A consumer brand sells drones to hobby beginners, hikers and families. Its buyers want a foldable GPS camera quadcopter that rides in a jacket pocket or small bag, opens in seconds without tools, holds its place by satellite, and films both the horizon and the ground below. It flies from the brand's 2.4 GHz handset and sends pictures to a phone over 5 GHz Wi-Fi. Obstacle sensing is sold as an extra that the owner can add or take off. The battery must be swapped by hand in the field.

The brand has it made under contract by a maker of moulded toys with electronics. Its moulds open in one straight line, and the budget allows a side-moving core in only one of them. Assembly is by hand with electric screwdrivers.

| Need | Target or limit |
|---|---|
| Volume | 100,000 a year |
| Price ex works, with battery | US$24 |
| Folded, with everything fitted | at most 160 × 110 × 75 mm |
| Take-off mass | aim 178 g; always under 250 g, to stay in the lightest legal class |
| Hover on one charge | 0.24 h, at 25 W from 3.7 V |
| Camera | level to straight down (90°), moved in flight |
| Recharge | within 3 h at 25 °C from a USB-C phone charger |
| Life | 200 charges, about 50 flying hours |
| Lift to be carried | 1 N at each rotor |
| Rough hand, opening or folding | 20 N at a rotor |
| Catching the ground on landing | 10 N backward at the point of contact |
| Thumb pushing the battery in | 50 N |
| Air | 0 to 40 °C, dry |
| Battery safety | IEC 62133-2 |
| Memory card | microSD, 15 × 11 × 1 mm, changed by hand |

## Design

**1. Rotor size comes from the hover power**

I expect 199 g, or 1.95 N. Four 111 mm rotors sweep 0.039 m², so the ideal hover power is 1.95^1.5 / √(2 × 1.2 × 0.039) = 8.9 W. That leaves room for blade, motor and electronic losses within 25 W. Rotors of 80 mm would need 111/80 times as much, about 35 W, and the same battery would last only about 0.19 h.

One 1,800 mAh lithium cell holds 6.7 Wh, and 0.24 h at 25 W takes 6.0 Wh.

**2. Folding on two floors**

The arms are 80 mm long in front and 77 mm behind, on pivots 71.5 mm apart along the body. A folded arm therefore reaches past the other pivot. In one plane the arms would lie side by side. That adds an 18.4 mm motor pod per side and makes the craft 132 mm wide.

So the front arms pivot at z = 30.2 and the rear ones at 6.8. The rear pair folds first, beside a narrow hull and under the overhanging deck. The cost is a tight fit: the rear blade screws pass 0.25 mm under the deck. The arm's root has 0.2 mm of play under the frame, about 20 mm from the collar edge on which it tips, so a hand can lift them 0.2 / 20 × 82 = 0.8 mm and they can catch: that gap must grow before release.

One-piece propellers would stick out to 196 mm along the folded body. Each blade therefore hinges 4.8 mm from the rotor axis and folds along its arm. Spin pulls it straight.

**3. A hinge that clicks and stays seated**

Friction alone would fade with wear. A steel spring instead presses a three-toothed acetal cam onto the arm's root. It gives 2.8 mm × 6.4 N/mm = 18 N once the plastics have settled. I estimate that it clicks over at 0.11 N m, against 8 mN m of motor reaction. At the motor that is 110/80 = 1.4 N, easy for a hand.

Lift tips the arm about the inboard edge of its 9.8 mm collar: 1 N × (80 + 4.9) mm = 85 N mm. The spring holds 18 × 4.9 = 88 N mm. That margin of 3 % is smaller than a spring's usual tolerance. If the arm does lift, the journals catch it within their play.

The front arms swing 112° and the rear ones 116°. Valleys in the roots, about 4° wider on the front arms, let one cam, spring and bearing plate serve all four. The plate is glass-filled nylon, because it carries the spring for years.

The front arms fold rearward, so a leg that catches the ground folds its arm at about 110/73 = 1.5 N.

**4. Direct drive**

Brushed motors with gears cost less, but their brushes would wear out well before 50 hours. I buy 1503 brushless outrunners, each on two ball bearings. Hover needs an estimated 4.3 mN m at 9,000 rpm, and the peak about 8 mN m at 12,500. At 4,800 rpm/V the motor gives 2 mN m/A, so 4.5 A makes 9 mN m before losses.

The peak takes 12,500/4,800 + 4.5 × 0.13 = 3.2 V, so full thrust fades as the cell empties.

**5. Three body mouldings around a battery tunnel**

Two shells would leave the front pivots and the main board on tall posts. A middle frame gives them a deck, and also roofs the battery tunnel. The 28 × 80 × 18 mm battery slides in from the tail. It sits behind the centre to balance camera, video module and obstacle head.

Two ribs, edge-on to the push, stop the battery: 50 N × 5.8 mm / (2 × 9.8 mm³) = 15 MPa, or 30 MPa if the one nearer the middle takes it all. Its latch is a tongue of the battery lid. The room behind the tongue takes the single side core, so a thumb never presses on the cell. Both battery halves are flame-retardant ABS.

**6. A camera that tilts but isn't stabilised**

A stabilised gimbal would break the price. One 2 g servo turns the pod through 90°. A 5 g pod with its centre 5 mm off the axis needs 0.25 mN m, and the servo is rated at 10. The pod's back is part of a cylinder of 10.3 mm radius about the tilt axis, so it turns freely with that axis 12.5 mm under the deck.

**7. Sky, heat and wires**

- The satellite antenna faces up under the rear roof, far from the battery leads. The rear motor wires do pass near its compass.
- The obstacle head plugs into the roof on two hooks that let go at about 8 N.
- Three wires run inside each arm and leave through the hollow upper journal, on the fold axis, where folding hardly changes their length. No plug passes the 3.6 mm bore, so they are soldered by hand.
- The battery, head and nose camera leads have slack loops for connecting before the body closes.
- Slots in the belly and in the wall behind the camera cool the video module, which also has a finned sink.
- A rounded opening in the hull's side lets a fingertip push the memory card. Held too high, a card would slide over its holder into the hull, out of a finger's reach. So two ribs hang from the deck to 0.3 mm above the holder, less than half a card's thickness, and stop it 2.5 mm inside the hull's face.

**8. Making**

- Body, arms, covers, head and camera pod: self-coloured ABS, injection moulded, unpainted for the price. Seams run through openings and bores, so the moulds open straight.
- Blades: unfilled nylon, in two hands. Pivot plates: PA6-GF30. Cams: acetal. Pivot springs: coiled from steel wire.
- Blade screws: cold headed, with rolled threads. At 800,000 a year, turning wastes time and steel.
- Camera windows: die-cut polycarbonate. Tail windows: moulded smoked polycarbonate.
- Main, head and charger boards: FR4.
- Bought: motors, servo, cameras, satellite and video modules, cell, connectors, antennas, lamps, infrared parts, power switch, heat sink, feet, 12 motor screws and 48 tapping screws.

**9. Assembly and service**

1. Hold each motor on its arm with one screw and lay in the wires. Close the cover with the motor's other two screws and three of its own.
2. Build the camera on its servo and seat both in the bracket. Screw the bracket under the frame.
3. Fit video module, battery plug and rear arms to the belly. Join belly and frame.
4. Hang the front arms. Solder the battery leads to the main board, screw it down and solder the motor wires. Fit the satellite module and tail lights.
5. Screw on the top shell, then the blades, each hand to its rotor.
6. Plug in the head and slide in the battery.

A blade comes off with one screw. All six top-shell screws go in from below; with the battery out, the rear two are reached through the latch's thumb notch.

**10. Check against the brief**

| Target | Verdict |
|---|---|
| 100,000 a year | The moulding suits it; the assembly line is to be tested, with 12 hand-soldered motor wires per craft as the slow step |
| US$24 | Not costed, so parts and labour must be priced first; served by plain ABS, shared hinge parts, one side core and no gimbal |
| 160 × 110 × 75 mm | Met: about 138 × 95 × 67 mm |
| 178 g aim | Missed: 199 g estimated. Before I release the moulds, the brand must accept 199 g: walls of 1.1 to 1.2 mm, with their load tests still open, can't spare 21 g |
| Under 250 g | Met on that estimate |
| 0.24 h at 25 W, 3.7 V | To be tested; uses 90 % of the cell when new; if age or cold takes the rest, the cell must grow |
| Camera 90° | Met: the pod turns from 0 to 90°, and its back clears the deck by 12.5 − 10.3 = 2.2 mm |
| Recharge in 3 h | Met on paper: 1.8 Ah / 0.9 A = 2 h plus the tail, about 140 min. At 35 °C heat pauses stretch it to about 3 h |
| 200 charges | To be tested, with latch, hinges and 50 hours on the motors |
| 1 N at a rotor | To be tested: the journals carry it, but 88 against 85 N mm is too close to promise that the arm stays seated; if it lifts, the spring must be stiffer |
| 20 N at a rotor | To be tested: the open stop sees 20 × 80 / 7.8 = 205 N, and the stress in stop and journals is still to be worked out |
| 10 N on landing | Missed: the arm folds at 1.5 N, and its leg can then swing into the turning rear blades, so the front legs must move to the body; twist of the arm is still to be tested |
| 50 N on the battery | To be tested: the ribs should hold, the lid's thin front wall is less certain and may need a rib |
| 0 to 40 °C | To be tested, with the compass beside live motor wires, to be rerouted if they turn it |
| IEC 62133-2 | To be tested: the charger pauses by its board's heat, at 69 °C, so the cell's own must be measured against its maker's limit |
| microSD by hand | Met on paper: a card held too high stops at the frame's ribs, with 15 − 2.5 = 12.5 mm left outside to hold |

design.py (build123d, millimetres) builds the pieces and their assembly, and ends with product, the parts list, where each made piece names the folder of its shop programs. Its other words: bodies: what moves as one, the first standing still; joins: how the copies of a body hold; joints: a tree, each at 0 in the pose drawn; after: joints that move first; holds_by: the pair that keeps a setting, or hand, or load; stops: copies that meet at the end of a range; followers: pushed along until they touch; springs: their two ends; cables: drawn only; order: each copy with the way it comes from, and how far; show: about six seconds of the product at work; comes_out: pulls right out; limbs: a latch, tab or flap that bends as part of its piece; yearly: how many are made in a year; spec: the ratings, loads, sizes and flows of such a product; drives: what moves each axis; tools: tool points with their payload; balances: it walks, flies, swims or balances. Part 1 of 3:

FILE: design.py
"""Folding GPS camera quadcopter. The nose points to +y; the origin lies on the floor between the four rotors."""
from functools import cache
from math import copysign, cos, radians, sin, tan
from typing import NamedTuple

from build123d import *


# Mouldings and their screws
WALL, THIN, RIB = 1.2, 1.1, 1.0  # body, small shells, ribs
DRAFT, RIB_DRAFT = 1.5, 0.7
BOSS_D, PILOT_D, CLEAR_D = 3.7, 1.3, 2.0  # for 1.7 mm tapping screws
WELL_D, HEAD_ROOM_D, SPIGOT, GRIP = 5.8, 3.6, 0.6, 1.3  # a sunk screw seat, in which the boss finds its place

# Levels of the body
BELLY_Z, SEAM_Z, DECK_Z, ROOF_Z = 3.0, 13.0, 30.0, 48.0  # belly and both seams
UNDER_DECK = DECK_Z - WALL
FLOOR_Z = BELLY_Z + WALL

# Top shell. Outlines are the right half, nose to tail, as corners (x, y, radius)
RIM = [(0, 80.3, 150), (16.5, 79.6, 3), (27.9, 69.8, 4), (30.9, 29.2, 2.5), (22.1, 18.8, 1.5), (21.3, -10, 300), (16, -54.4, 2.5), (0, -55.2, 90)]
TAIL_Y = RIM[-2][1]
TAIL = [(34.4, (17.6, -55.4, 4), -56.2), (44, (17.5, -48.6, 8), -50.8), (49, (17.8, -42, 12), -43.6)]  # the sloping tail: z, corner, y in the middle
ROOF = [(82, 16.3, 44.1, 21), (62, 15.8, 47, 20), (42, 15.4, 48, 20), (22, 15.2, 48, 22), (2, 14.9, 48, 27), (-18, 14.4, 48, 30), (-38, 13.3, 47.7, 31), (-58, 12, 46.8, 31)]  # y, half the strip, crown z, slope of the facets
CROWN, CREASE_R, EAVE_R = 1.0, 3.0, 0.9
SCOOP = [(44, [(12.4, -4, 0), (9.8, -40, 3.5)]), (48.4, [(16.6, -4, 0), (14.2, -48, 7)])]  # z, outline
SCOOP_START, SCOOP_SLOPE, SCOOP_BOW = -10, 4.6, 104
KEY_Y, KEY_D, KEY_NECK, KEY_ROOT = 4.5, 7.8, 3.4, -1.4
KEY_SLIT = 0.7
STEM_Y, STEM_D, KEY_GAP, KEY_HINGE = 6.8, 2.0, 0.3, 0.9  # the stem, its gap over the switch, the wall at the key's neck
SHELL_SCREWS, SHELL_JOINT = [(13, 74.6), (23.8, 54.5), (4.6, -48)], 36.4
LAMP_X, LAMP_W, LAMP_TOP, LAMP_Z = 11.4, 5.2, 36.0, 32.2
LAMP = [(-53.2, DECK_Z), (-53.2, LAMP_TOP), (-55.2, LAMP_TOP), (-57.5, 26.8), (-57, 26), (-55.1, 26), (-55.1, DECK_Z)]  # y, z
LAMP_LED_Y = -47.9

# Frame and belly
HULL = [(19, 52, 5), (19, -48, 8), (16.2, -54.7, 2.5), (0, -55.5, 90)]  # at the seam
HULL_STEP, HULL_CHAMFER = -18.0, 2.4
SHOULDER = [(19.5, -18.2, 0), (31.1, -30.5, 5), (28.2, -52.4, 5), (0, -54.8, 0)]
SHOULDER_EDGE, SHOULDER_TOP, SHOULDER_CHAMFER = 22.5, 26.0, 3.0
PANEL, PANEL_DEPTH = [(16, -22, 0), (26.4, -32.9, 1.5), (23.6, -48.4, 1), (16, -48.4, 0)], 0.7
BELLY_SCREWS = [((13.4, 30.5), 22.5), ((22.6, -48.7), SEAM_Z)]  # place, height of the joint
DECK_WINDOWS = [(0, -5, 14, 18), (0, 16, 14, 12), (0, 39.8, 18.4, 20.6)]  # x, y, width, length; the front one lies over the video module's sockets
REAR_WIRE_HOLE, SERVO_HOLE, CAMERA_HOLE = (14.6, -25, 6, 9), (20, 66, 6.5, 5), (-12.5, 65, 4.6, 6)  # the last two pass a JST SH plug
VENT, VENT_PITCH, VENT_GRID, VENT_Y = (1.3, 13), (3.2, 17), (5, 3), -5
VIDEO_VENT_X, GILL, GILL_PITCH, GILL_COUNT = 7.6, (2.0, 10.0), 6.0, 5  # air for the video module: slots under it, and in the wall ahead of it
FEET, FOOT_D = [(12.8, -46), (12.8, 44)], 6.0

# Arms, drawn along +x from the pivot, with z = 0 under the root
ROOT_W, ROOT_H, RING_D, OFFSET = 10.5, 6.0, 10.0, 3.0  # the beam runs beside its pivot
BEAM_W, BEAM_TOP, BEAM_BOTTOM, ARM_SEAM = 12.8, 8.0, -1.8, 1.1
TOP_STEP, STEP_RUN, BEAM_CHAMFER = 17.3, 4.2, 2.3
ROLL = [(4.4, 0), (5.6, 0.1), (7, 0.5), (BEAM_TOP, 1)]  # z, share of the chamfer
POD_D, POD_CHAMFER, POD_BLEND, NOSE_D, NOSE_X = 18.4, 0.5, 8.0, 9.6, 6.7
LEG_TOP, LEG_FOOT = (5.9, 9.2, 8.2), (4.8, 6.6, 5.8)  # distance beyond the motor, length, width
COVER_SCREWS = (30, 44, 58)
JOURNAL_D, JOURNAL_BORE, PLAY, COLLAR_D = 5.6, 3.6, 0.2, 9.8
# The hinge: a steel spring presses a cam of three teeth on the arm's root, with 18 N at either stop and 21 N between them, and clicks over at 0.11 N m.
TRACK_Z, TRACK_T, WELL_R = 3.9, 1.6, 5.3  # the cam's track, sunk in the root
TOOTH_H, TOOTH_CREST, TOOTH_FLANK, CAM_RIDE = 0.65, 30, 27, 0.1  # crest and flank in degrees; at a stop the teeth still ride on their flanks
CAM_D, CAM_T, EAR_W, EAR_REACH, EAR_GUIDE = 9.6, 0.9, 3.0, 7.9, (1.6, 3.6)  # the ear keeps the cam from turning
SPRING_D, SPRING_WIRE, SPRING_COILS, SPRING_FREE, SPRING_FITTED = 7.7, 0.8, 2, 8.2, 5.0  # 6.4 N/mm; 0.4 of its 3.2 are for the plastics to settle
PLATE_D, PLATE_T, PLATE_LEG, PLATE_RIB, PLATE_Z, PLATE_ROOF = 9.8, 2.2, 4.2, 1.6, 6.2, 1.0
PLATE_REACH, PLATE_SPREAD, PLATE_ANGLE = 13.5, 65, 151  # two screws, spread to each side of this direction
CAM_Z, CAM_LIFT = TRACK_Z + CAM_RIDE, TOOTH_H - CAM_RIDE
SPRING_Z = CAM_Z + CAM_T
JOURNAL_TOP = SPRING_Z + SPRING_FITTED + PLATE_ROOF
STOP_W, STOP_H, OPEN_STOP_X, FOLDED_STOP_X = 2.4, 5.0, 7.8, 12.0
ROOT_WALL, LIP_W, LIP_H, LIP_END, LIP_GAP = 1.7, 1.3, 1.0, 17.0, 6.0  # the root's wall, and the lip that keys the cover into it, with a gap for the wires
BRACE_T, BRACE_Z, BRACE_X = 0.9, 2.3, (9, 23, 37, 51, 65)  # ribs that zigzag from wall to wall over the wires, so that a knock doesn't twist the channel
MOTOR_WIRES_X, WIRE_D, WIRE_LANES = -5.8, 0.8, (-4.5, -3.6, 3.8)  # the lanes pass the cover's screws


class Arm(NamedTuple):
    name: str
    pivot: tuple  # under the root
    heading: float
    hand: int  # 1 as drawn, -1 mirrored; also the way its rotor turns
    length: float
    fold: float
    low_step: float
    leg: bool
    rotor: float  # where the first blade screw stands
    blades: tuple  # where the two blades point

    def at(self, x=0.0, y=0.0, z=0.0, turn=0.0):
        return Pos(*self.pivot) * Rot(0, 0, self.heading) * Pos(x, self.hand * y, z) * Rot(0, 0, self.hand * turn)

    def motor(self):
        return self.at(self.length, OFFSET, BEAM_TOP)

    def bell(self):
        return Pos(self.motor().position) * Rot(0, 0, self.rotor)

    def hinge(self, k):
        return (self.bell() * Rot(0, 0, 180 * k) * Pos(BLADE_R, 0, HUB_Z)).position


FRONT_X, FRONT_Y, FRONT_Z, FRONT_ANGLE, FRONT_ARM = 23.5, 36.0, DECK_Z + PLAY, 28, (80, 112, 22.5, True)
REAR_X, REAR_Y, REAR_Z, REAR_ANGLE, REAR_ARM = 23.0, -35.5, SEAM_Z - ROOT_H - PLAY, -29, (77, 116, 17.5, False)
FRONT_RIGHT = Arm("front right", (FRONT_X, FRONT_Y, FRONT_Z), FRONT_ANGLE, 1, *FRONT_ARM, 79, (63, 8))
FRONT_LEFT = Arm("front left", (-FRONT_X, FRONT_Y, FRONT_Z), 180 - FRONT_ANGLE, -1, *FRONT_ARM, -10, (37, 61))
REAR_RIGHT = Arm("rear right", (REAR_X, REAR_Y, REAR_Z), REAR_ANGLE, -1, *REAR_ARM, 23, (59, -29))
REAR_LEFT = Arm("rear left", (-REAR_X, REAR_Y, REAR_Z), 180 - REAR_ANGLE, 1, *REAR_ARM, -38, (191, 41))
FRONT, REAR = [FRONT_RIGHT, FRONT_LEFT], [REAR_RIGHT, REAR_LEFT]
ARMS = FRONT + REAR

# Motors (1503 outrunner) and blades
BELL_D, BELL_H, BELL_LID, BELL_SKIRT, BELL_WALL = 17.0, 8.5, 1.6, 1.3, 0.5
BELL_VENT_R, BELL_VENT_ANGLES, BELL_VENT_CORNER = (1.2, 8.3), (31, 85), 1.8  # a well-rounded triangle between two spokes
MOTOR_PCD, MOTOR_FOOT, MOTOR_SPIGOT_D = 9.0, 1.9, 5.0  # three M1.6
MOTOR_GRIP, MOTOR_SEAT = 1.0, BEAM_TOP - THIN  # the pads under the motor's screws, and the ceiling that they bear on
SHAFT_D, BEARING_D, BEARING_W, TUBE_D = 2.0, 5.0, 1.5, 6.0  # 682 bearings
BEARING_Z, TUBE_TOP = (0.6, 4.9), 6.4
CORE_D, CORE_Z, CORE_H, TEETH, AIR_GAP = 14.2, 3.0, 3.0, 9, 0.15
BLADE_R, HUB_Z, HUB_D, HUB_H = 4.8, 9.8, 5.3, 2.8
SHOULDER_D, END_PLAY, SCREW_HEAD, BLADE_THREAD = 2.6, 0.25, (4.3, 0.9), (2.0, 0.4, 2.8)  # M2: diameter, pitch, length
THREAD_RELIEF = 0.6  # in the bell, under the screw's shoulder
RECESS = (2.2, 0.6, 1.0)  # cross recess: span, arm width, depth
FOIL = [  # station, leading edge, trailing edge, pitch angle, thickness
    (0, 2.3, -2.3, 2, 2.1), (6, 4.2, -3.6, 9, 1.75), (12, 6.6, -6.2, 15, 1.5), (20, 7.4, -7.5, 19, 1.3), (32, 6.7, -6.7, 16, 1.2),
    (44, 4.8, -3.9, 12.5, 1), (49, 3.4, -2.2, 11.5, 0.9), (50.2, 2.5, -1.3, 11.5, 0.8), (50.9, 1.3, -0.1, 11.5, 0.6)]
BLADE_SWING = (-134.5, 130.4)  # backward and forward from straight
CHORD_Z, CAMBER, FOIL_EDGE = 1.3, 0.012, 0.3  # the trailing edge runs out to this thickness

# Obstacle head, with z = 0 on its seat
HEAD_AT = (0, 32.4, ROOF_Z + 0.3)
HEAD_W, HEAD_L, HEAD_CORNER, HEAD_H, HEAD_SEAM = 24.8, 26.0, 4.4, 15.2, 7.2
BARREL_D, BARREL_END_D, BARREL_X = 12.8, 10.0, 15.2
LED_D, LED_L, LED_FLANGE, LED_LEADS = 5.0, 8.6, 5.8, 2.54  # T-1 3/4
EMITTERS = [(0, 8.1), (180, 8.1), (90, 5.7), (270, 5.7)]  # direction, distance of the flange
LEAD_BACK, DOME_H = 1.6, 3.4
EYE_FLANGE, EYE_LEADS, BAFFLE_T = 5.4, 2.0, 0.9  # the receiver, and the tube that shuts it off from the emitters
HEAD_BOARD, HEAD_BOARD_Z, HEAD_SCREWS = (21.4, 22.8, 0.8), 3.0, [(7, 7.4), (-7, -7.4)]
HOOK_X, HOOK_W, HOOK_T, HOOK_L, BARB, HOOK_WINDOW = 6.0, 3.6, 1.0, 8.0, 0.4, 1.2
HOOK_TRAVEL, BARB_ANGLE = 3.8, 62  # degrees; the holding face lets go at about 8 N
HEADER_Y, HEADER_PITCH, HEADER_PIN = -7.6, 2.0, 0.5  # 1 x 4 pins, 2.00 mm
SOCKET, SOCKET_FLANGE, SOCKET_CONTACT, CONTACT_SUNK = (8.4, 2.6, 5.0), 0.8, 1.1, 1.2

# Battery cartridge, with z = 0 on its latch side
BATTERY, BATTERY_SEAM, BATTERY_AT, BAY_PLAY = (28.0, 80.0, 18.0), 8.0, (0, -15, 7.5), 0.25
BATTERY_SCREWS = [(-10.9, -36.9), (10.9, -36.9), (10.9, 36.9)]
LATCH_BLOCK, LATCH_H = [(5, -26.6, 1), (8.8, -29, 1), (8.8, -40, 1)], 4.3
TONGUE_W, TONGUE_ROOT, TONGUE_NOSE, TONGUE_TIP, TONGUE_SUNK = 8.0, -36.5, -25.3, -17.5, 0.45
TONGUE_SLIT = 1.0
TONGUE_T, TONGUE_RISE, TIP_GAP = 1.5, 1.25, 1.45  # at its root; its front steps up over the belly's floor, and its tip stops on the lid
BARB_Y, BARB_H, LATCH_TRAVEL = -21.0, 1.05, 4.3
GRIP_RIBS, GRIP_RIB = (-34.4, -31.8, -29.2), (7.0, 1.5)  # crescents: chord and bow
CATCH_PLAY = 0.2
CHARGE_LAMP, CHARGE_LAMP_D = (-4.2, -4.8), 1.6  # on the charger board, and its hole in the case
CELL, CELL_Y, TAPE = (25.0, 57.0, 13.5), -4.8, 0.3  # 2.0 stay free under the pouch, to swell by 15 %
CHARGER, CHARGER_Y, CHARGER_CUT = (25.2, 12.7, 1.0), 32.35, 5.4
USB_X, USB_Y, USB = -6.8, 4.1, (9.4, 3.5)  # mouth for a USB Type-C receptacle
POWER_X, POWER, BLADE_PITCH, CONTACT = 3.0, (7.6, 7.0, 4.6), 3.6, (0.6, 4.5, 2.6)  # two-pole blade connector
FUNNEL, BLADE_POINT, PLUG_FLOAT = 0.6, 0.2, 0.25  # the socket's lead-in, the blades' points, and the plug's play to each side
SIDE_RAIL, SIDE_RAIL_PLAY, SIDE_RAIL_TOP = 1.0, 0.15, 10.0  # guides the battery from the mouth to the plug
BAY_HALF, BAY_FLOOR, BAY_ROOF = BATTERY[0] / 2 + BAY_PLAY, BATTERY_AT[2] - 0.05, BATTERY_AT[2] + BATTERY[2] + BAY_PLAY
BAY_END, RAIL_X = BATTERY_AT[1] + BATTERY[1] / 2, 11.0
POWER_Z = BATTERY_AT[2] + BATTERY_SEAM + POWER[2] / 2

# Camera, hidden under the nose
TILT_AT, TILT_RANGE = (0, 66, 16.3), 90
CAMERA_W, CAMERA_H, CAMERA_FRONT, CAMERA_BACK = 16.0, 20.0, 9.5, 10.3
WINDOW, WINDOW_R, WINDOW_Y = (11.4, 7.1, 1.0), 2.0, 4.3
MODULE, LENS_D, CAMERA_SCREW_Y = (8.0, 8.0, 4.0), 5.0, 4.8
TRUNNION_D, TRUNNION_BORE, TRUNNION_X = 5.6, 3.2, 10.4
SERVO, SERVO_X, SERVO_AXIS, SPLINE = (14.0, 8.2, 16.0), 10.0, 4.1, (3.9, 2.8, 3.0)  # spline: diameter, flats, length
YOKE_GAP, YOKE_RIGHT, YOKE_LEFT, YOKE_CUP, YOKE_BACK = 8.4, 25.6, -16.2, 11.4, -13.2
YOKE_SCREW, YOKE_TOP = (11, -9.3), UNDER_DECK - TILT_AT[2]

# Boards
MAIN_BOARD, MAIN_AT, MAIN_SCREWS = (30.0, 72.0, 1.0), (0, 11, 33), [(12.2, 44), (12.2, 8), (6.5, -22.5)]  # its spans ring above 800 Hz, twice the blades' beat
MAIN_TOP = MAIN_AT[2] + MAIN_BOARD[2]
PHASE_X, PHASE_PITCH, PHASE_FRONT, PHASE_REAR = 9.7, 4.2, 30.0, -13.0  # motor pads
BATTERY_PADS, ANTENNA_PAD = [(2.1, 35.5), (-2.1, 35.5)], (-6.5, 45.2)
PLUGS = {"satellite": (0, -17.6), "lamps": (0, -11.6), "head": (0, 14.4), "servo": (5.5, 43.4), "video": (0, 42)}  # JST SH
PLUG_H, SIGNAL_D, LEAD_HOLE_D, POWER_HOLE_D = 2.9, 0.6, 0.8, 1.6
ANTENNA_L, ANTENNA_RISE = 31, 4.0  # a quarter wave at 2.4 GHz
SWITCH, SWITCH_H, SWITCH_STROKE = (6.0, 6.0, 3.5), 5.0, 0.25
BAROMETER_AT, FOAM_CAP = (0, -5.4), (5.6, 5.6, 2.6)
GPS_AT, GPS_BOARD, GPS_SCREW_X, PATCH = (0, -32.5, 38.2), (28.4, 20.0, 0.8), 12.0, (18.0, 18.0, 4.0)
VIDEO_AT, VIDEO_BOARD, VIDEO_SCREWS = (0, 42.2, 10.6), (34.4, 15.0, 0.8), [(-13, 37.6), (-13, 46.4)]
VIDEO_SOCKETS, VIDEO_SOCKET_Y, FLEX_SOCKET_X = [(-2.5, 6), (-7.5, 3)], 5.5, 8.0  # x and width for the main board's lead and the nose camera's; the downward camera's underneath
COAX_X, COAX_SOCKET, COAX_D = 1.9, (2.0, 2.0), 1.1  # U.FL
SHIELD_AT, SHIELD, SINK, SINK_FINS, CAMERA_PAD = (-4.5, -1.5), (10.0, 9.0, 1.8), (9.0, 9.0, 5.0), 5, 7.0
DIPOLE_AT, DIPOLE_L, DIPOLE_D = (-2, 70, DECK_Z + 2.3), 12.5, 3.0  # a quarter wave at 5.8 GHz to each side
CARD_SLOT = (13.0, 7.0)  # lets a fingertip push the microSD card, which ends level with the hull
CARD_GUARD, CARD_GUARD_L, CARD_GUARD_Z = [(14, 38.2), (14, 46.2)], 5.0, 13.4  # two ribs that end 0.3 above the card's holder, and stop a card held too high


def lean(height, draft=DRAFT):
    return abs(height) * tan(radians(draft))


def pairs(*places):
    """Each place with its mirror image."""
    return [(side * x, *rest) for x, *rest in places for side in (1, -1)]


def whole(half):
    """A symmetric outline from its right half."""
    return half + [(-x, y, r) for x, y, r in reversed(half) if x]


def outline(corners, inset=0.0):
    """A sketch through corners (x, y, radius), listed clockwise, and drawn in by inset."""
    points, moved = [Vector(x, y) for x, y, _ in corners], []
    for k, (point, (_, _, radius)) in enumerate(zip(points, corners)):
        before, after = (point - points[k - 1]).normalized(), (points[(k + 1) % len(points)] - point).normalized()
        inward = Vector(before.Y + after.Y, -before.X - after.X) / (1 + before.dot(after))
        moved.append((point + inward * inset, radius and max(radius + copysign(1, before.cross(after).Z) * inset, 0.5)))
    with BuildSketch() as sketch:
        Polygon(*[point for point, _ in reversed(moved)], align=None)
        for point, radius in moved:
            if radius:
                fillet(sketch.vertices().sort_by_distance(point)[0], radius)
    return sketch.sketch


def stack(*levels):
    """A solid with straight flanks through sketches, each given as (z, sketch)."""
    with BuildPart() as solid:
        loft([Pos(0, 0, z) * sketch.face() for z, sketch in levels], ruled=True)
    return solid.part


def turned(*profile):
    """A solid about z from the points (radius, z) of its flank."""
    with BuildPart() as solid:
        with BuildSketch(Plane.XZ):
            Polygon((0, profile[0][1]), *profile, (0, profile[-1][1]), align=None)
        revolve(axis=Axis.Z)
    return solid.part


def rib(width, length, root, tip, radius=0.0, draft=RIB_DRAFT):
    """A drafted block along z, width by length at its tip."""
    grown = lean(tip - root, draft)
    corners = whole([(width / 2, length / 2, radius), (width / 2, -length / 2, radius)])
    return stack((root, outline(corners, -grown)), (tip, outline(corners)))


def post(diameter, root, tip, draft=RIB_DRAFT):
    return turned((diameter / 2 + lean(tip - root, draft), root), (diameter / 2, tip))


def pilot(mouth, floor):
    """The cored hole for a tapping screw, with its lead-in."""
    taper = lean((floor - mouth) / 2, RIB_DRAFT)
    return turned((PILOT_D / 2 + 0.25, mouth), (PILOT_D / 2 + taper, mouth + copysign(0.25, floor - mouth)), (PILOT_D / 2 - taper, floor))


def screw_seat(face, joint, spigot=SPIGOT, grip=GRIP):
    """Counterbore, clearance hole and the recess for the boss, of a screw that goes in from below."""
    head, seat, recess = HEAD_ROOM_D / 2, joint - grip, BOSS_D / 2 + 0.1
    mouth = [(recess, joint), (recess, joint + spigot - 0.3), (recess + 0.3, joint + spigot)] if spigot else []
    return turned((head + lean(seat - face, RIB_DRAFT), face), (head, seat), (CLEAR_D / 2, seat), (CLEAR_D / 2, joint), *mouth)


def place_of(location):
    return tuple(location.position)


# ---------------------------------------------------------------- body

def rim(inset=0.0):
    return outline(whole(RIM), inset)


def soften(solid, radius, *levels):
    """Rounds the level edges of a solid."""
    with BuildPart() as rounded:
        add(solid)
        fillet([edge for z in levels for edge in rounded.edges().filter_by(Plane.XY).filter_by_position(Axis.Z, z - 0.001, z + 0.001)], radius)
    return rounded.part


@cache
def shell_form(inset=0.0):
    """The top shell's skin, or what lies inset under it."""
    with BuildPart() as roof:
        for y, strip, crown, slope in ROOF:
            with BuildSketch(Plane.XZ.offset(-y)) as section:
                edge = crown - CROWN - inset
                strip -= inset / 4
                eave = edge - (34 - strip) * tan(radians(slope))
                with BuildLine():
                    Polyline((-strip, edge), (-34, eave), (-34, 25), (34, 25), (34, eave), (strip, edge))
                    ThreePointArc((strip, edge), (0, edge + CROWN), (-strip, edge))
                make_face()
                fillet(section.vertices().group_by(Axis.Y)[-1], CREASE_R)
        loft()
    with BuildPart() as scoop:
        add(stack(*[(z - inset, outline(whole(half), -inset / 3)) for z, half in SCOOP]))
        with Locations(Pos(0, SCOOP_START, ROOF_Z - inset) * Rot(90 + SCOOP_SLOPE, 0, 0) * Pos(0, -SCOOP_BOW, 0)):
            Cylinder(SCOOP_BOW, 120, mode=Mode.SUBTRACT)
    levels = [(DECK_Z - 1, *TAIL[0][1:])] + [(z - inset / 2, *rest) for z, *rest in TAIL]
    tail = stack(*[(z, outline(whole([(40, 90, 0), (40, 5, 0), (23.5, -6, 0), corner, (0, middle, 40)]), inset)) for z, corner, middle in levels])
    with BuildPart() as form:
        add(stack((DECK_Z, rim(inset)), (ROOF_Z + 1, rim(inset + lean(ROOF_Z + 1 - DECK_Z)))))
        add(roof.part, mode=Mode.INTERSECT)
        if not inset:
            walls = form.faces().filter_by(lambda face: 0 < face.normal_at().Z < 0.1)
            fillet([edge for edge in walls.edges() if min(v.Z for v in edge.vertices()) > DECK_Z + 1], EAVE_R)
        add(tail, mode=Mode.INTERSECT)
        add(scoop.part, mode=Mode.SUBTRACT)
    return form.part


def swing(arm, bottom, top):
    """The slot in which an arm's root swings; it widens toward top."""
    outer, inner, folded = OFFSET + ROOT_W / 2 + PLAY, OFFSET - ROOT_W / 2 - PLAY, Rot(0, 0, -arm.fold)
    points = [Vector(4, outer), Vector(22, outer), Vector(34, 0).rotate(Axis.Z, -arm.fold / 2), (folded * Pos(22, inner)).position, (folded * Pos(4, inner)).position]
    corners = [(*place_of(arm.at(p.X, p.Y))[:2], 0) for p in points][::arm.hand]
    return stack((bottom, outline(corners)), (top, outline(corners, -lean(top - bottom))))


def pivot_seat(arm, root=-WALL / 2):
    """Thrust collar, both hard stops, the guides of the cam's ear and the bosses of the pivot plate, on the shelf under an arm."""
    with BuildPart() as seat:
        with Locations(arm.at()):
            add(post(COLLAR_D, -WALL / 2, 0))
        with Locations(*[arm.at(turn=PLATE_ANGLE) * Pos(EAR_REACH + 0.1 - EAR_GUIDE[0] / 2, side * (EAR_W + PLAY + EAR_GUIDE[1]) / 2) for side in (1, -1)]):
            add(rib(*EAR_GUIDE, root, PLATE_Z - 0.5))
        with Locations(*plate_screws(arm)):
            add(post(BOSS_D, root, PLATE_Z))
            with Locations((-3, 0)):
                add(rib(6, 1.6, root, PLATE_Z - 0.5))
        stand_off = lean(STOP_H - ARM_SEAM, RIB_DRAFT)
        with Locations(arm.at(OPEN_STOP_X, OFFSET + ROOT_W / 2 + stand_off + 3)):  # leans on the screw well behind it
            add(rib(STOP_W, 6, -WALL / 2, STOP_H))
        with Locations(arm.at(turn=-arm.fold) * Pos(FOLDED_STOP_X, arm.hand * (OFFSET - ROOT_W / 2 - stand_off - 1.7))):  # leans on the plate's boss
            add(rib(STOP_W, 3.4, -WALL / 2, STOP_H))
    return seat.part


def plate_screws(arm, z=0.0):
    return [arm.at(z=z, turn=PLATE_ANGLE + side * PLATE_SPREAD) * Pos(PLATE_REACH, 0) for side in (1, -1)]


@cache
def top_shell_openings():
    with BuildPart() as openings:
        for arm in FRONT:
            add(swing(arm, FRONT_Z + ROOT_H + PLAY, DECK_Z - 1))
        with Locations((0, TAIL_Y)):  # tail lamps
            add(rib(2 * LAMP_X + LAMP_W + 0.3, 5, DECK_Z - 1, LAMP_TOP + 0.1))
        with BuildSketch(Plane.XY.offset(ROOF_Z - 2)):  # the slit that frees the power key
            for grown, mode in ((2 * KEY_SLIT, Mode.ADD), (0, Mode.SUBTRACT)):
                with BuildSketch(mode=mode):
                    with Locations((0, KEY_Y)):
                        Circle((KEY_D + grown) / 2)
                    with Locations((0, KEY_ROOT)):
                        Rectangle(KEY_NECK + grown, KEY_Y - KEY_ROOT, align=(Align.CENTER, Align.MIN))
        extrude(amount=3)
        with Locations(HEAD_AT):
            with Locations((0, HEADER_Y)):
                add(rib(SOCKET[0] + 0.2, SOCKET[1] + 0.2, -SOCKET[2] - 1, 1))
            with Locations(*pairs((HOOK_X - BARB, 0))):
                add(rib(HOOK_T + 2 * BARB + 0.1, HOOK_W + 0.4, -HOOK_L - 1, 1))
    return openings.part


def make_top_shell():
    with BuildPart() as inside:
        with Locations(*pairs(*SHELL_SCREWS)):
            add(post(BOSS_D, ROOF_Z, SHELL_JOINT))
        with Locations((0, STEM_Y)):  # reaches from the key to its switch
            add(post(STEM_D, ROOF_Z, MAIN_TOP + SWITCH_H + KEY_GAP))
        with Locations(HEAD_AT[:2]):  # collars for the head's socket and hooks
            with Locations((0, HEADER_Y)):
                add(rib(SOCKET[0] + 2 * WALL, SOCKET[1] + 2 * WALL, ROOF_Z, HEAD_AT[2] - SOCKET[2], 0.8))
            with Locations(*pairs((HOOK_X - BARB, 0))):
                add(rib(HOOK_T + 2 * BARB + 2 * WALL, HOOK_W + 2 * WALL, ROOF_Z, HEAD_AT[2] - HOOK_L, 0.8))
        add(shell_form(WALL / 2), mode=Mode.INTERSECT)
    with BuildPart() as shell:
        add(shell_form())
        with Locations(HEAD_AT[:2]):  # the head's flat seat
            add(rib(HEAD_W - 5, HEAD_L - 5, ROOF_Z - WALL, HEAD_AT[2], 4))
        add(shell_form(WALL), mode=Mode.SUBTRACT)
        with Locations((0, KEY_ROOT - 0.3)):  # thins the wall where the key bends
            add(rib(KEY_D, 5, ROOF_Z - 2, ROOF_Z - KEY_HINGE, 1), mode=Mode.SUBTRACT)
        add(inside.part)
        for (x, y), depth in zip(SHELL_SCREWS, (6.5, 5.6, 7.5)):
            with Locations(*pairs((x, y))):
                add(pilot(SHELL_JOINT, SHELL_JOINT + depth), mode=Mode.SUBTRACT)
        add(top_shell_openings(), mode=Mode.SUBTRACT)
        with BuildSketch(Plane((0, KEY_Y, ROOF_Z - 0.25))):  # the key's finger mark
            Circle(2.6)
            Circle(2.1, mode=Mode.SUBTRACT)
            with Locations((0, -2.4)):
                Rectangle(2.6, 2, mode=Mode.SUBTRACT)
            with Locations((0, -1.3)):
                Rectangle(0.5, 2.8)
        extrude(amount=1, mode=Mode.SUBTRACT)
    return shell.part


def shoulders(inset=0.0):
    return outline(whole(SHOULDER), inset)


def tail_band(inset, z):
    """The body's flank between the rear shoulders and the deck, at height z."""
    with BuildSketch() as band:
        add(rim(inset - lean(DECK_Z - z, 1)))
        with Locations((0, HULL_STEP - inset + lean(z - SEAM_Z, 1) * (-1 if inset else 1))):
            Rectangle(80, 110, align=(Align.CENTER, Align.MIN), mode=Mode.SUBTRACT)
    return band.sketch


def bay_mouth(bottom, top):
    with BuildPart() as mouth:
        with Locations((0, TAIL_Y)):
            add(rib(2 * BAY_HALF, 7, top, bottom))
    return mouth.part


def card_opening():
    with BuildPart() as opening:
        with BuildSketch(Plane.YZ.offset(HULL[0][0])):
            with Locations((VIDEO_AT[1], SEAM_Z)):
                RectangleRounded(*CARD_SLOT, 3)
        extrude(amount=2, both=True)
    return opening.part


def make_frame():
    fore_hull = whole([HULL[0], (HULL[0][0], HULL_STEP - 3, 0)])
    hull_lean = lean(UNDER_DECK - SEAM_Z, RIB_DRAFT)
    with BuildPart() as frame:
        add(stack((SEAM_Z, outline(fore_hull)), (UNDER_DECK, outline(fore_hull, -hull_lean))))
        add(stack((SEAM_Z, tail_band(0, SEAM_Z)), (DECK_Z, tail_band(0, DECK_Z))))
        with BuildPart() as wings:
            block = stack((SEAM_Z, shoulders()), (SHOULDER_EDGE, shoulders(lean(SHOULDER_EDGE - SEAM_Z))), (SHOULDER_TOP, shoulders(SHOULDER_CHAMFER)))
            add(soften(block, 1.5, SHOULDER_EDGE, SHOULDER_TOP))
            with BuildSketch(Plane.XY.offset(SHOULDER_TOP - PANEL_DEPTH)):
                add(outline(PANEL))
                mirror(about=Plane.YZ)
            extrude(amount=2, mode=Mode.SUBTRACT)
        extrude(Pos(0, 0, UNDER_DECK) * rim(), WALL)
        # hollow from below
        fore_room = whole([HULL[0], (HULL[0][0], HULL_STEP - 6, 0)])
        add(stack((SEAM_Z, outline(fore_room, THIN)), (UNDER_DECK, outline(fore_room, THIN + hull_lean))), mode=Mode.SUBTRACT)
        add(stack((SEAM_Z, tail_band(WALL, SEAM_Z)), (UNDER_DECK, tail_band(WALL, UNDER_DECK))), mode=Mode.SUBTRACT)
        wing_roof = SHOULDER_TOP - PANEL_DEPTH - WALL
        add(stack((SEAM_Z, shoulders(WALL)), (SHOULDER_EDGE - 0.5, shoulders(WALL + lean(SHOULDER_EDGE - SEAM_Z))), (wing_roof, shoulders(SHOULDER_CHAMFER))), mode=Mode.SUBTRACT)
        add(bay_mouth(BAY_ROOF, SEAM_Z - 1), mode=Mode.SUBTRACT)
        add(card_opening(), mode=Mode.SUBTRACT)
        with Locations((0, HULL[0][1])):
            with GridLocations(GILL_PITCH, 0, GILL_COUNT, 1):
                add(rib(GILL[0], 4, SEAM_Z - 1, SEAM_Z + GILL[1]), mode=Mode.SUBTRACT)
        # under the deck: battery rails, the memory card's guard, belly bosses, keepers for the plug and the camera's seats
        with Locations(*pairs((RAIL_X - 1, BATTERY_AT[1] + 0.4))):
            add(rib(RIB, BATTERY[1] - 2, UNDER_DECK + 0.3, BAY_ROOF))
        with Locations(*CARD_GUARD):  # edge-on to the card
            add(rib(CARD_GUARD_L, RIB, UNDER_DECK + 0.3, CARD_GUARD_Z))
        for (place, joint), roof in zip(BELLY_SCREWS, (UNDER_DECK, wing_roof)):
            with Locations(*pairs(place)):
                add(post(BOSS_D, roof + 0.1, joint))
                add(pilot(joint, roof - 0.2), mode=Mode.SUBTRACT)
        with BuildPart():
            with Locations(*pairs((BELLY_SCREWS[1][0][0], BELLY_SCREWS[1][0][1] - 2.3))):  # ties the rear bosses to the wall
                add(rib(WALL, 2.4, wing_roof + 0.1, SEAM_Z + SPIGOT + 0.2))
            add(Pos(0, 0.4, 0) * block, mode=Mode.INTERSECT)
        with Locations((POWER_X, BAY_END + 2)):
            add(rib(POWER[0] - 2.6, RIB, UNDER_DECK + 0.3, POWER_Z + POWER[2] / 2 - 0.9))
        with Locations(*pairs((YOKE_GAP + 0.7, TILT_AT[1]))):
            add(rib(RIB, TRUNNION_D - 0.4, UNDER_DECK + 0.3, TILT_AT[2] + TRUNNION_D / 2 + 0.1))
        # on the deck: pivots, screw wells, board posts, cradles for the lamps and the dipole
        for arm in FRONT:
            add(pivot_seat(arm))
            with Locations(arm.at()):
                Cylinder((JOURNAL_D + PLAY) / 2, 4, mode=Mode.SUBTRACT)
            with Locations(*plate_screws(arm)):
                add(pilot(PLATE_Z, 0), mode=Mode.SUBTRACT)
        with Locations(*pairs(*SHELL_SCREWS)):
            add(post(WELL_D, DECK_Z - 0.3, SHELL_JOINT + SPIGOT))
            add(screw_seat(UNDER_DECK, SHELL_JOINT), mode=Mode.SUBTRACT)
        with Locations(*pairs(*MAIN_SCREWS)):
            add(post(BOSS_D, DECK_Z - 0.3, MAIN_AT[2]))
            add(pilot(MAIN_AT[2], UNDER_DECK - 0.1), mode=Mode.SUBTRACT)
        with Locations(*[(DIPOLE_AT[0] + share * DIPOLE_L, DIPOLE_AT[1]) for share in (0.2, 0.7)]):
            add(rib(WALL, DIPOLE_D + 2, DECK_Z - 0.3, DIPOLE_AT[2]))
            with Locations(Pos(0, 0, DIPOLE_AT[2]) * Rot(0, 90, 0)):
                Cylinder(DIPOLE_D / 2 + 0.03, 2, mode=Mode.SUBTRACT)
        with Locations(*pairs((GPS_SCREW_X, GPS_AT[1]))):
            add(post(BOSS_D, DECK_Z - 0.3, GPS_AT[2]))
            add(pilot(GPS_AT[2], DECK_Z + 1), mode=Mode.SUBTRACT)
        with Locations(*pairs((LAMP_X, LAMP_LED_Y - 1.7))):
            add(rib(5, WALL, DECK_Z - 0.3, LAMP_Z))
            with Locations(Pos(0, 0, LAMP_Z) * Rot(90, 0, 0)):
                Cylinder(1.53, 2, mode=Mode.SUBTRACT)
        with Locations((0, TAIL_Y + WALL / 2 + 0.1)):  # the wall between the tail lamps
            add(rib(2 * LAMP_X - LAMP_W - 0.4, WALL, DECK_Z - 0.3, LAMP_TOP))
        with Locations(*pairs((19.1, 2))):  # keeps the top shell's waist in line
            add(rib(2.2, RIB, DECK_Z - 0.3, DECK_Z + 1.5))
        with BuildSketch(Plane.XY.offset(UNDER_DECK)):
            for x, y, width, length in [*DECK_WINDOWS, *pairs(REAR_WIRE_HOLE), SERVO_HOLE, CAMERA_HOLE]:
                with Locations((x, y)):
                    RectangleRounded(width, length, 1.2)
            with Locations(*pairs((YOKE_SCREW[0], TILT_AT[1] + YOKE_SCREW[1]))):
                Circle(CLEAR_D / 2)
        extrude(amount=WALL, mode=Mode.SUBTRACT)
    return frame.part


def belly_form(inset=0.0):
    hull, shelf = whole(HULL), REAR_Z - PLAY - WALL
    chine = BELLY_Z + HULL_CHAMFER
    with BuildPart() as form:
        add(stack((BELLY_Z + inset, outline(hull, HULL_CHAMFER + inset / 2)), (chine - 0.3 + inset / 2, outline(hull, inset + lean(SEAM_Z - chine))), (SEAM_Z, outline(hull, inset))))
        add(stack((shelf + inset, shoulders(inset + lean(SEAM_Z - shelf - inset))), (SEAM_Z, shoulders(inset))))
    return form.part


@cache
def belly_openings():
    with BuildPart() as openings:
        for arm in REAR:
            add(swing(arm, REAR_Z - PLAY, SEAM_Z + 1))
        add(bay_mouth(BAY_FLOOR, SEAM_Z + 1))
        notch_end = BATTERY_AT[1] + TONGUE_NOSE + 0.4
        with Locations((0, notch_end - 8)):  # lets a thumb reach the battery's latch
            add(rib(2 * (LATCH_BLOCK[1][0] + BAY_PLAY), 16, SEAM_Z + 1, BELLY_Z - 1, 1))
        with Locations((0, BATTERY_AT[1] + BARB_Y - CATCH_PLAY, BELLY_Z)):  # the window in which the latch's barb catches
            Box(TONGUE_W + 1.2, TONGUE_TIP - BARB_Y + 0.5, WALL + 0.1, align=(Align.CENTER, Align.MIN, Align.MIN))
        add(card_opening())
    return openings.part


def make_belly():
    under_floor = FLOOR_Z - 0.3
    with BuildPart() as belly:
        add(belly_form())
        add(belly_form(WALL), mode=Mode.SUBTRACT)
        add(belly_openings(), mode=Mode.SUBTRACT)
        # battery bay: rails under and beside the pack, end stops
        with Locations(*pairs((RAIL_X, BATTERY_AT[1] + 2))):
            add(rib(RIB, BATTERY[1] - 8, under_floor, BAY_FLOOR))
        with BuildPart():
            inner, mouth, end = BATTERY[0] / 2 + SIDE_RAIL_PLAY, TAIL_Y + 0.6, BAY_END - 1
            outer, flare = inner + SIDE_RAIL, BAY_HALF + 0.3
            rail = [(inner, end, 0), (outer, end, 0), (outer, mouth + 10, 0), (outer + 1, mouth + 8, 0), (outer + 1, mouth, 0), (flare, mouth, 0), (inner, mouth + 4, 0)]
            add(stack((under_floor, outline(rail, -lean(SIDE_RAIL_TOP - under_floor, RIB_DRAFT))), (SIDE_RAIL_TOP, outline(rail))))
            with Locations(*[(outer + 2, y) for y in (-6, 8, 22)]):
                add(rib(5, RIB, under_floor, SIDE_RAIL_TOP))
            with Locations((outer + 0.5, plate_screws(REAR_RIGHT)[1].position.Y)):  # ties it to the pivot plate's boss
                add(rib(2, 3, under_floor, SIDE_RAIL_TOP))
            mirror(about=Plane.YZ)
            add(belly_form(WALL / 2), mode=Mode.INTERSECT)
        with Locations(*[(x, BAY_END + 3.55) for x in (-8.3, -4.8)]):  # edge-on to the thumb that drives the battery home
            add(rib(WALL, 7, under_floor, SEAM_Z - 1))
        with Locations((POWER_X, BAY_END + 2)):  # carries the battery plug
            add(rib(POWER[0] + 3, RIB, under_floor, POWER_Z + 1.5))
            add(rib(POWER[0] - 2 + 2 * PLUG_FLOAT, 3, POWER_Z + 2, POWER_Z - POWER[2] / 2 + 1), mode=Mode.SUBTRACT)
        with Locations(*[(POWER_X + side * (POWER[0] / 2 + 0.8), BAY_END + 5) for side in (1, -1)]):
            add(rib(RIB, 6, under_floor, POWER_Z + 1))
        # pivots and screw wells
        with BuildPart():
            for arm in REAR:
                add(pivot_seat(arm, BELLY_Z - REAR_Z))
            with Locations(*pairs((BELLY_SCREWS[1][0][0] - WELL_D / 2, BELLY_SCREWS[1][0][1] + 0.5))):  # ties the plate's boss to the well
                add(rib(2.6, 2.6, BELLY_Z, REAR_Z + PLATE_Z - 0.2))
            with Locations(*pairs((HULL[0][0] - 1, HULL_STEP - 2))):  # carries the hull's wall on to the plate's other boss
                add(rib(WALL, 6, BELLY_Z, REAR_Z + STOP_H + 0.4))
            add(belly_form(WALL / 2), mode=Mode.INTERSECT)
        for arm in REAR:
            with Locations(arm.at()):
                Cylinder((JOURNAL_D + PLAY) / 2, 4, mode=Mode.SUBTRACT)
            with Locations(*plate_screws(arm)):
                add(pilot(PLATE_Z, 0), mode=Mode.SUBTRACT)
        for (place, joint), face in zip(BELLY_SCREWS, (BELLY_Z, REAR_Z - PLAY - WALL)):
            with Locations(*pairs(place)):
                add(post(WELL_D, face + WALL - 0.3, joint + SPIGOT))
                add(screw_seat(face, joint), mode=Mode.SUBTRACT)
        # seats of the downward camera and the video module
        with Locations(VIDEO_AT[:2]):
            add(rib(MODULE[0] + 2.4, MODULE[1] + 2.4, under_floor, FLOOR_Z + 2.5, 1))
            add(rib(MODULE[0] + 0.2, MODULE[1] + 0.2, FLOOR_Z + 3, FLOOR_Z), mode=Mode.SUBTRACT)
            add(post(LENS_D + 0.2, FLOOR_Z + 0.5, BELLY_Z), mode=Mode.SUBTRACT)
        with Locations(*VIDEO_SCREWS):
            add(post(BOSS_D, under_floor, VIDEO_AT[2]))
            add(pilot(VIDEO_AT[2], FLOOR_Z), mode=Mode.SUBTRACT)
        with Locations((12, VIDEO_AT[1])):
            add(rib(RIB, 10, under_floor, VIDEO_AT[2]))
        with BuildSketch(Plane((0, VENT_Y, BELLY_Z))):
            with GridLocations(*VENT_PITCH, *VENT_GRID):
                SlotOverall(VENT[1], VENT[0], rotation=90)
            with Locations(*pairs((VIDEO_VENT_X, VIDEO_AT[1] - VENT_Y - 1))):
                SlotOverall(VENT[1], VENT[0], rotation=90)
        extrude(amount=WALL, mode=Mode.SUBTRACT)
    return belly.part


def make_tail_window():
    """Lies on its side: x runs toward the nose, y up."""
    with BuildPart() as window:
        with BuildSketch():
            Polygon(*[(y - LAMP[0][0], z - DECK_Z) for y, z in LAMP], align=None)
        extrude(amount=LAMP_W / 2, both=True)
    return window.part


# ---------------------------------------------------------------- arms

def root_plan(inset=0.0):
    outer, inner = OFFSET + ROOT_W / 2, OFFSET - ROOT_W / 2
    with BuildSketch() as plan:
        add(outline([(-2.6, 3, 0), (4, outer, 4), (TOP_STEP + 11, outer, 0), (TOP_STEP + 11, inner, 0), (-2.6, inner, 0)], inset))
        Circle(RING_D / 2 - inset)
    return plan.sketch


def beam_plan(arm, start, inset, pod_inset):
    """The beam from its step to the motor's pod."""
    half, radius = BEAM_W / 2 - inset, POD_D / 2 - pod_inset
    with BuildSketch() as plan:
        with Locations((0, OFFSET)):
            Polygon((start, 1.4 - half), (start + 6, -half), (arm.length, -half), (arm.length, half), (start + 6, half), (start, half - 1.4), align=None)
        with Locations((arm.length, OFFSET)):
            Circle(radius)
            if arm.leg:
                nose = NOSE_D / 2 - pod_inset
                sine = (radius - nose) / NOSE_X
                cosine = (1 - sine**2) ** 0.5
                Polygon(*[(x + r * sine, side * r * cosine) for x, r, side in ((0, radius, -1), (NOSE_X, nose, -1), (NOSE_X, nose, 1), (0, radius, 1))], align=None)
                with Locations((NOSE_X, 0)):
                    Circle(nose)
        necks = [v for v in plan.vertices() if start + 7 < v.X < arm.length and abs(abs(v.Y - OFFSET) - half) < 1e-4]
        fillet(necks, POD_BLEND)
    return plan.sketch


def beam_form(arm, inset=0.0, root_inset=0.0):
    """Upright flanks that roll over into the flat top: each level has its z, and how far the step, the flanks and the pod have drawn in."""
    def level(z, step, flank, pod):
        return z, beam_plan(arm, TOP_STEP + step, flank, pod)

    edge = ROOT_H - 0.7
    top = lean(edge - ARM_SEAM)
    with BuildPart() as form:
        if inset:
            add(stack(level(ARM_SEAM, inset, inset, inset), level(edge - inset / 2, *3 * [inset + top]), level(BEAM_TOP - inset, STEP_RUN + inset / 2, BEAM_CHAMFER + inset / 2, POD_CHAMFER + inset)))
        else:
            add(stack(level(ARM_SEAM, 0, 0, 0), level(ROLL[0][0], top, top, top)))
            levels = [level(z, top + share * STEP_RUN, top + share * BEAM_CHAMFER, top + share * POD_CHAMFER) for z, share in ROLL]
            loft([Pos(0, 0, z) * plan.face() for z, plan in levels])
        root = stack((ARM_SEAM, root_plan(root_inset)), (ROOT_H - root_inset, root_plan(root_inset + lean(ROOT_H - ARM_SEAM))))
        add(root if inset else soften(root, 0.5, ROOT_H))
    return form.part


def cam_teeth(crest, radius):
    """Three teeth that hang from z = 0, with crests of so many degrees. Their flanks are rounded at both ends, and bear along radial lines."""
    with BuildPart() as tooth:
        for x in (2, radius + 0.5):
            tip, middle, foot = (x * tan(radians((crest + k * TOOTH_FLANK) / 2)) for k in range(3))
            with BuildSketch(Plane.YZ.offset(x)):
                with BuildLine():
                    for side in (1, -1):
                        Bezier((side * foot, 0), (side * middle, 0), (side * middle, -TOOTH_H), (side * tip, -TOOTH_H))
                    Line((-tip, -TOOTH_H), (tip, -TOOTH_H))
                    Polyline((-foot, 0), (-foot, 0.3), (foot, 0.3), (foot, 0))
                make_face()
        loft(ruled=True)
    with BuildPart() as teeth:
        with PolarLocations(0, 3, 180):
            add(tooth.part)
        Cylinder(radius, 3, mode=Mode.INTERSECT)
    return teeth.part


def motor_screws(arm):
    """The outer one holds the motor on the beam; the two inner ones also clamp the cover."""
    return [(arm.length + MOTOR_PCD / 2 * cos(radians(a)), OFFSET + MOTOR_PCD / 2 * sin(radians(a))) for a in (0, 120, 240)]


@cache
def arm_openings(arm):
    with BuildPart() as openings:
        add(post(JOURNAL_BORE, ARM_SEAM, JOURNAL_TOP + 0.5))
        bore, ceiling = JOURNAL_BORE / 2, TRACK_Z - TRACK_T
        add(turned((bore + 0.7, ceiling - 0.1), (bore, ceiling + 0.6)))  # leads the wires in
        with BuildSketch(Plane.XY.offset(ARM_SEAM)):
            with Locations((arm.length, OFFSET)):
                Circle(MOTOR_SPIGOT_D / 2 + 0.05)
                with Locations((MOTOR_WIRES_X, 0)):
                    SlotOverall(4, 2.4, rotation=90)
            with Locations(*motor_screws(arm)):
                Circle(0.9)
        extrude(amount=BEAM_TOP)
    return openings.part

@cache
def arm_beam(arm):
    with BuildPart() as beam:
        add(beam_form(arm))
        add(beam_form(arm, THIN, ROOT_WALL), mode=Mode.SUBTRACT)
        with BuildPart():
            knees = [Vector(x, OFFSET + (-1) ** k * (BEAM_W / 2 - THIN)) for k, x in enumerate(BRACE_X)]
            for start, end in zip(knees, knees[1:]):
                with Locations(Plane((start + end) / 2, x_dir=end - start, z_dir=(0, 0, 1))):
                    add(rib((end - start).length + BRACE_T, BRACE_T, BEAM_TOP, BRACE_Z))
            add(beam_form(arm, THIN / 2, THIN / 2), mode=Mode.INTERSECT)
        # the well for the cam, with three valleys that take its teeth both open and folded, and the upper journal
        with BuildPart():
            add(post(2 * (WELL_R + WALL), ROOT_H, TRACK_Z - TRACK_T))
            add(beam_form(arm, THIN / 2, THIN / 2), mode=Mode.INTERSECT)
        add(post(2 * WELL_R, ROOT_H + 1, TRACK_Z), mode=Mode.SUBTRACT)
        short, ride = 120 - arm.fold, TOOTH_FLANK * CAM_RIDE / TOOTH_H
        with Locations(Pos(0, 0, TRACK_Z) * Rot(0, 0, PLATE_ANGLE - short / 2)):
            add(cam_teeth(TOOTH_CREST + short - ride, WELL_R - 0.1), mode=Mode.SUBTRACT)
        foot = TRACK_Z - TOOTH_H - 0.2
        add(turned((JOURNAL_D / 2 + lean(JOURNAL_TOP - foot, RIB_DRAFT), foot), (JOURNAL_D / 2, JOURNAL_TOP - 0.3), (JOURNAL_D / 2 - 0.3, JOURNAL_TOP)))
        with Locations(*[(x, OFFSET) for x in COVER_SCREWS]):
            add(post(BOSS_D, BEAM_TOP - THIN + 0.2, ARM_SEAM))
            add(pilot(ARM_SEAM, BEAM_TOP - THIN), mode=Mode.SUBTRACT)
        with Locations(motor_screws(arm)[0]):
            add(post(BOSS_D - 0.3, MOTOR_SEAT + 0.2, MOTOR_SEAT - MOTOR_GRIP))
        add(arm_openings(arm), mode=Mode.SUBTRACT)
    return beam.part


def leg_plan(arm, size, inset=0.0):
    x, length, width = size
    return Pos(arm.length + x, OFFSET) * outline(whole([(length / 2, width / 2, 0.42 * width), (length / 2, -width / 2, 0.42 * width)]), inset)


@cache
def arm_cover(arm):
    with BuildPart() as cover:
        add(stack((BEAM_BOTTOM, beam_plan(arm, arm.low_step + 3, 0.7, 0.7)), (0.2, beam_plan(arm, arm.low_step, 0.1, 0.1)), (ARM_SEAM, beam_plan(arm, arm.low_step - 0.1, 0, 0))))
        extrude(root_plan(), ARM_SEAM)
        add(stack((BEAM_BOTTOM + THIN, beam_plan(arm, arm.low_step + 3.6, THIN + 0.6, THIN + 0.5)), (ARM_SEAM, beam_plan(arm, arm.low_step + 1.6, THIN, THIN))), mode=Mode.SUBTRACT)
        if arm.leg:
            ground = -arm.pivot[2]
            add(stack((ground, leg_plan(arm, LEG_FOOT, 0.6)), (ground + 0.7, leg_plan(arm, LEG_FOOT)), (BEAM_BOTTOM, leg_plan(arm, LEG_TOP))))
            add(stack((ground + 1.4, leg_plan(arm, LEG_FOOT, THIN)), (BEAM_BOTTOM + THIN, leg_plan(arm, LEG_TOP, THIN + 0.1))), mode=Mode.SUBTRACT)
        # the lower journal, and the lip that keys it into the beam
        journal_end, lip_top = -PLAY - WALL, ARM_SEAM + LIP_H
        add(turned((JOURNAL_D / 2 - 0.3, journal_end), (JOURNAL_D / 2, journal_end + 0.3), (JOURNAL_D / 2, 0.5)))
        add(turned((JOURNAL_BORE / 2 - 0.2, journal_end + THIN), (JOURNAL_BORE / 2, ARM_SEAM)), mode=Mode.SUBTRACT)
        with BuildPart():
            add(stack((ARM_SEAM, root_plan(ROOT_WALL + 0.1)), (lip_top, root_plan(ROOT_WALL + 0.2))))
            extrude(Pos(0, 0, ARM_SEAM) * root_plan(ROOT_WALL + 0.1 + LIP_W), LIP_H, mode=Mode.SUBTRACT)
            split(bisect_by=Plane.YZ.offset(LIP_END), keep=Keep.BOTTOM)
            Box(LIP_GAP, 2 * ROOT_W, 2 * ROOT_H, align=(Align.MIN, Align.CENTER, Align.CENTER), mode=Mode.SUBTRACT)
        # wells for the motor's inner screws, and the ribs that lead a knock on the leg into them
        wells, middle = [Vector(place) for place in motor_screws(arm)[1:]], Vector(arm.length, OFFSET)
        with Locations(*wells):
            add(post(WELL_D - 0.2, BEAM_BOTTOM + 0.5, MOTOR_SEAT))
        with Locations(*[well + (well - middle).normalized() * 1.2 for well in wells]):
            add(post(WELL_D - 0.2, BEAM_BOTTOM + 0.9, ARM_SEAM - 0.2))
        if arm.leg:
            with Locations(*[middle + Vector(2.3, side * (LEG_TOP[2] / 2 - RIB / 2)) for side in (1, -1)]):
                add(rib(6.4, RIB, BEAM_BOTTOM + 0.5, MOTOR_SEAT - 3))
        with Locations(*wells):
            add(screw_seat(BEAM_BOTTOM, MOTOR_SEAT, 0, MOTOR_GRIP), mode=Mode.SUBTRACT)
        with Locations(*[(x, OFFSET) for x in COVER_SCREWS]):
            add(post(WELL_D, BEAM_BOTTOM + 0.5, ARM_SEAM + SPIGOT))
            add(screw_seat(BEAM_BOTTOM, ARM_SEAM), mode=Mode.SUBTRACT)
    return cover.part


def other_hand(part):
    with BuildPart() as mirrored:
        mirror(part, about=Plane.XZ)
    return mirrored.part


def make_front_right_arm():
    return arm_beam(FRONT_RIGHT)


def make_front_left_arm():
    return other_hand(arm_beam(FRONT_RIGHT))


def make_rear_left_arm():
    return arm_beam(REAR_LEFT)


def make_rear_right_arm():
    return other_hand(arm_beam(REAR_LEFT))


def make_front_right_cover():
    return arm_cover(FRONT_RIGHT)


def make_front_left_cover():
    return other_hand(arm_cover(FRONT_RIGHT))


def make_rear_left_cover():
    return arm_cover(REAR_LEFT)


def make_rear_right_cover():
    return other_hand(arm_cover(REAR_LEFT))


def plate_holes():
    return [(PLATE_REACH * cos(radians(PLATE_SPREAD)), side * PLATE_REACH * sin(radians(PLATE_SPREAD))) for side in (1, -1)]


def make_pivot_plate():
    """Upper bearing of an arm: a cup over the spring, on a three-cornered plate with a rib to each screw"""
    top = JOURNAL_TOP - PLATE_Z
    with BuildPart() as plate:
        with BuildSketch():
            Polygon(*reversed(plate_holes()), (0, 0), align=None)
            offset(amount=PLATE_LEG / 2)
        extrude(amount=PLATE_T)
        reach = PLATE_REACH - HEAD_ROOM_D / 2 - 0.1
        with Locations(*[Rot(0, 0, side * PLATE_SPREAD) * Pos(reach / 2, 0) for side in (1, -1)]):
            add(rib(reach, PLATE_RIB, PLATE_T - 0.3, top - 0.5))
        add(turned((PLATE_D / 2 + lean(top, RIB_DRAFT), 0), (PLATE_D / 2, top - 0.45), (PLATE_D / 2 - 1.1, top)))  # its shoulder slopes like the roof
        add(post(SPRING_D + 0.3, 0, top - PLATE_ROOF), mode=Mode.SUBTRACT)
        Cylinder((JOURNAL_D + PLAY) / 2, 2 * top, mode=Mode.SUBTRACT)
        with Locations(*plate_holes()):
            Cylinder(CLEAR_D / 2 - 0.1, 2 * top, mode=Mode.SUBTRACT)
    return plate.part


def make_pivot_cam():
    """Slides on the arm's upper journal, and rises as the arm's track turns under its teeth"""
    with BuildPart() as cam:
        with BuildSketch():
            Circle(CAM_D / 2)
            Rectangle(EAR_REACH, EAR_W, align=(Align.MIN, Align.CENTER))
            fillet([v for v in vertices() if abs(v.Y) > 1], 0.5)
        extrude(amount=CAM_T)
        add(cam_teeth(TOOTH_CREST, CAM_D / 2))
        Cylinder((JOURNAL_D + 2 * PLAY) / 2, 3, mode=Mode.SUBTRACT)
    return cam.part


def make_pivot_spring():
    return ring(SPRING_D, SPRING_D - 2 * SPRING_WIRE, 0, SPRING_FITTED)


# ---------------------------------------------------------------- motors and blades

def ring(outer, inner, bottom, top):
    with BuildPart() as solid:
        with BuildSketch(Plane.XY.offset(bottom)):
            Circle(outer / 2)
            Circle(inner / 2, mode=Mode.SUBTRACT)
        extrude(amount=top - bottom)
    return solid.part


def make_motor_base():
    with BuildPart() as base:
        add(turned((MOTOR_SPIGOT_D / 2, -0.8), (MOTOR_SPIGOT_D / 2, 0), (BELL_D / 2 - 0.3, 0), (BELL_D / 2 - 0.3, BELL_SKIRT - 0.3),
                   (CORE_D / 2 - 0.3, BELL_SKIRT - 0.3), (CORE_D / 2 - 0.3, MOTOR_FOOT), (TUBE_D / 2, MOTOR_FOOT), (TUBE_D / 2, TUBE_TOP)))
        Cylinder(BEARING_D / 2 - 0.6, 20, mode=Mode.SUBTRACT)
        with Locations(*[(0, 0, z + BEARING_W / 2) for z in BEARING_Z]):
            Cylinder(BEARING_D / 2, BEARING_W, mode=Mode.SUBTRACT)
        with PolarLocations(MOTOR_PCD / 2, 3):
            Cylinder(0.8, 2 * MOTOR_FOOT, mode=Mode.SUBTRACT)
        with BuildSketch():  # the way of the three leads
            with Locations((MOTOR_WIRES_X, 0)):
                SlotOverall(3.4, 1.4, rotation=90)
        extrude(amount=MOTOR_FOOT, mode=Mode.SUBTRACT)
    return base.part


def make_motor_bearing():
    return ring(BEARING_D, SHAFT_D + 0.04, 0, BEARING_W)


def make_motor_stator():
    with BuildPart() as core:
        with BuildSketch(Plane.XY.offset(CORE_Z)):
            Circle(CORE_D / 2)
            Circle(CORE_D / 2 - 0.6, mode=Mode.SUBTRACT)
            with PolarLocations(CORE_D / 2, TEETH, 180 / TEETH):
                Rectangle(2, 1, mode=Mode.SUBTRACT)
            with PolarLocations(5, TEETH):
                Rectangle(3.4, 1.1)
            Circle(TUBE_D / 2 + 0.8)
            Circle(TUBE_D / 2, mode=Mode.SUBTRACT)
        extrude(amount=CORE_H)
    return core.part


def make_motor_winding():
    with BuildPart() as coil:
        with BuildSketch(Plane((4, 0, CORE_Z + CORE_H / 2), x_dir=(0, 1, 0), z_dir=(1, 0, 0))):
            RectangleRounded(2.6, CORE_H + 1.4, 1)
            Rectangle(1.1, CORE_H, mode=Mode.SUBTRACT)
        extrude(amount=2.3)
    with BuildPart() as winding:
        with PolarLocations(0, TEETH):
            add(coil.part)
        add(ring(12.4, 10.6, MOTOR_FOOT + 0.2, CORE_Z - 0.4))  # the links between the coils
    return winding.part


def make_motor_magnets():
    return ring(BELL_D - 2 * BELL_WALL, CORE_D + 2 * AIR_GAP, CORE_Z - 0.4, CORE_Z + CORE_H + 0.4)


def make_motor_bell():
    with BuildPart() as bell:
        add(turned((BELL_D / 2, BELL_SKIRT), (BELL_D / 2, BELL_H - 0.7), (BELL_D / 2 - 0.7, BELL_H)))
        Cylinder(BELL_D / 2 - BELL_WALL, 2 * (BELL_H - BELL_LID), mode=Mode.SUBTRACT)
        with BuildSketch(Plane.XY.offset(BELL_H)) as vents:
            (hub, edge), (first, last) = BELL_VENT_R, BELL_VENT_ANGLES
            Polygon(*[Vector(r, 0).rotate(Axis.Z, angle) for r, angle in ((hub, (first + last) / 2), (edge, first), (edge, last))], align=None)
            fillet(vents.vertices(), BELL_VENT_CORNER)
            mirror(about=Plane.XZ)
            mirror(about=Plane.YZ)
        extrude(amount=-BELL_LID, mode=Mode.SUBTRACT)
        add(turned((1.6, 0.2), (1.6, BEARING_Z[0] - 0.05), (SHAFT_D / 2, BEARING_Z[0] - 0.05), (SHAFT_D / 2, TUBE_TOP + 0.05),
                   (1.5, TUBE_TOP + 0.05), (1.5, BELL_H), (SHAFT_D / 2, BELL_H), (SHAFT_D / 2, BELL_H + 0.4)))  # shaft and its clip
        with PolarLocations(BLADE_R, 2):
            add(turned((2.1, BELL_H - 0.5), (2.1, HUB_Z)))
            with Locations((0, 0, HUB_Z)):
                Cylinder(BLADE_THREAD[0] / 2, 6, mode=Mode.SUBTRACT)
                Cylinder(BLADE_THREAD[0] / 2 + 0.05, 2 * THREAD_RELIEF, mode=Mode.SUBTRACT)
    return bell.part


def camber_line(pitch, across):
    return CHORD_Z + across * tan(radians(pitch)) - CAMBER * across**2
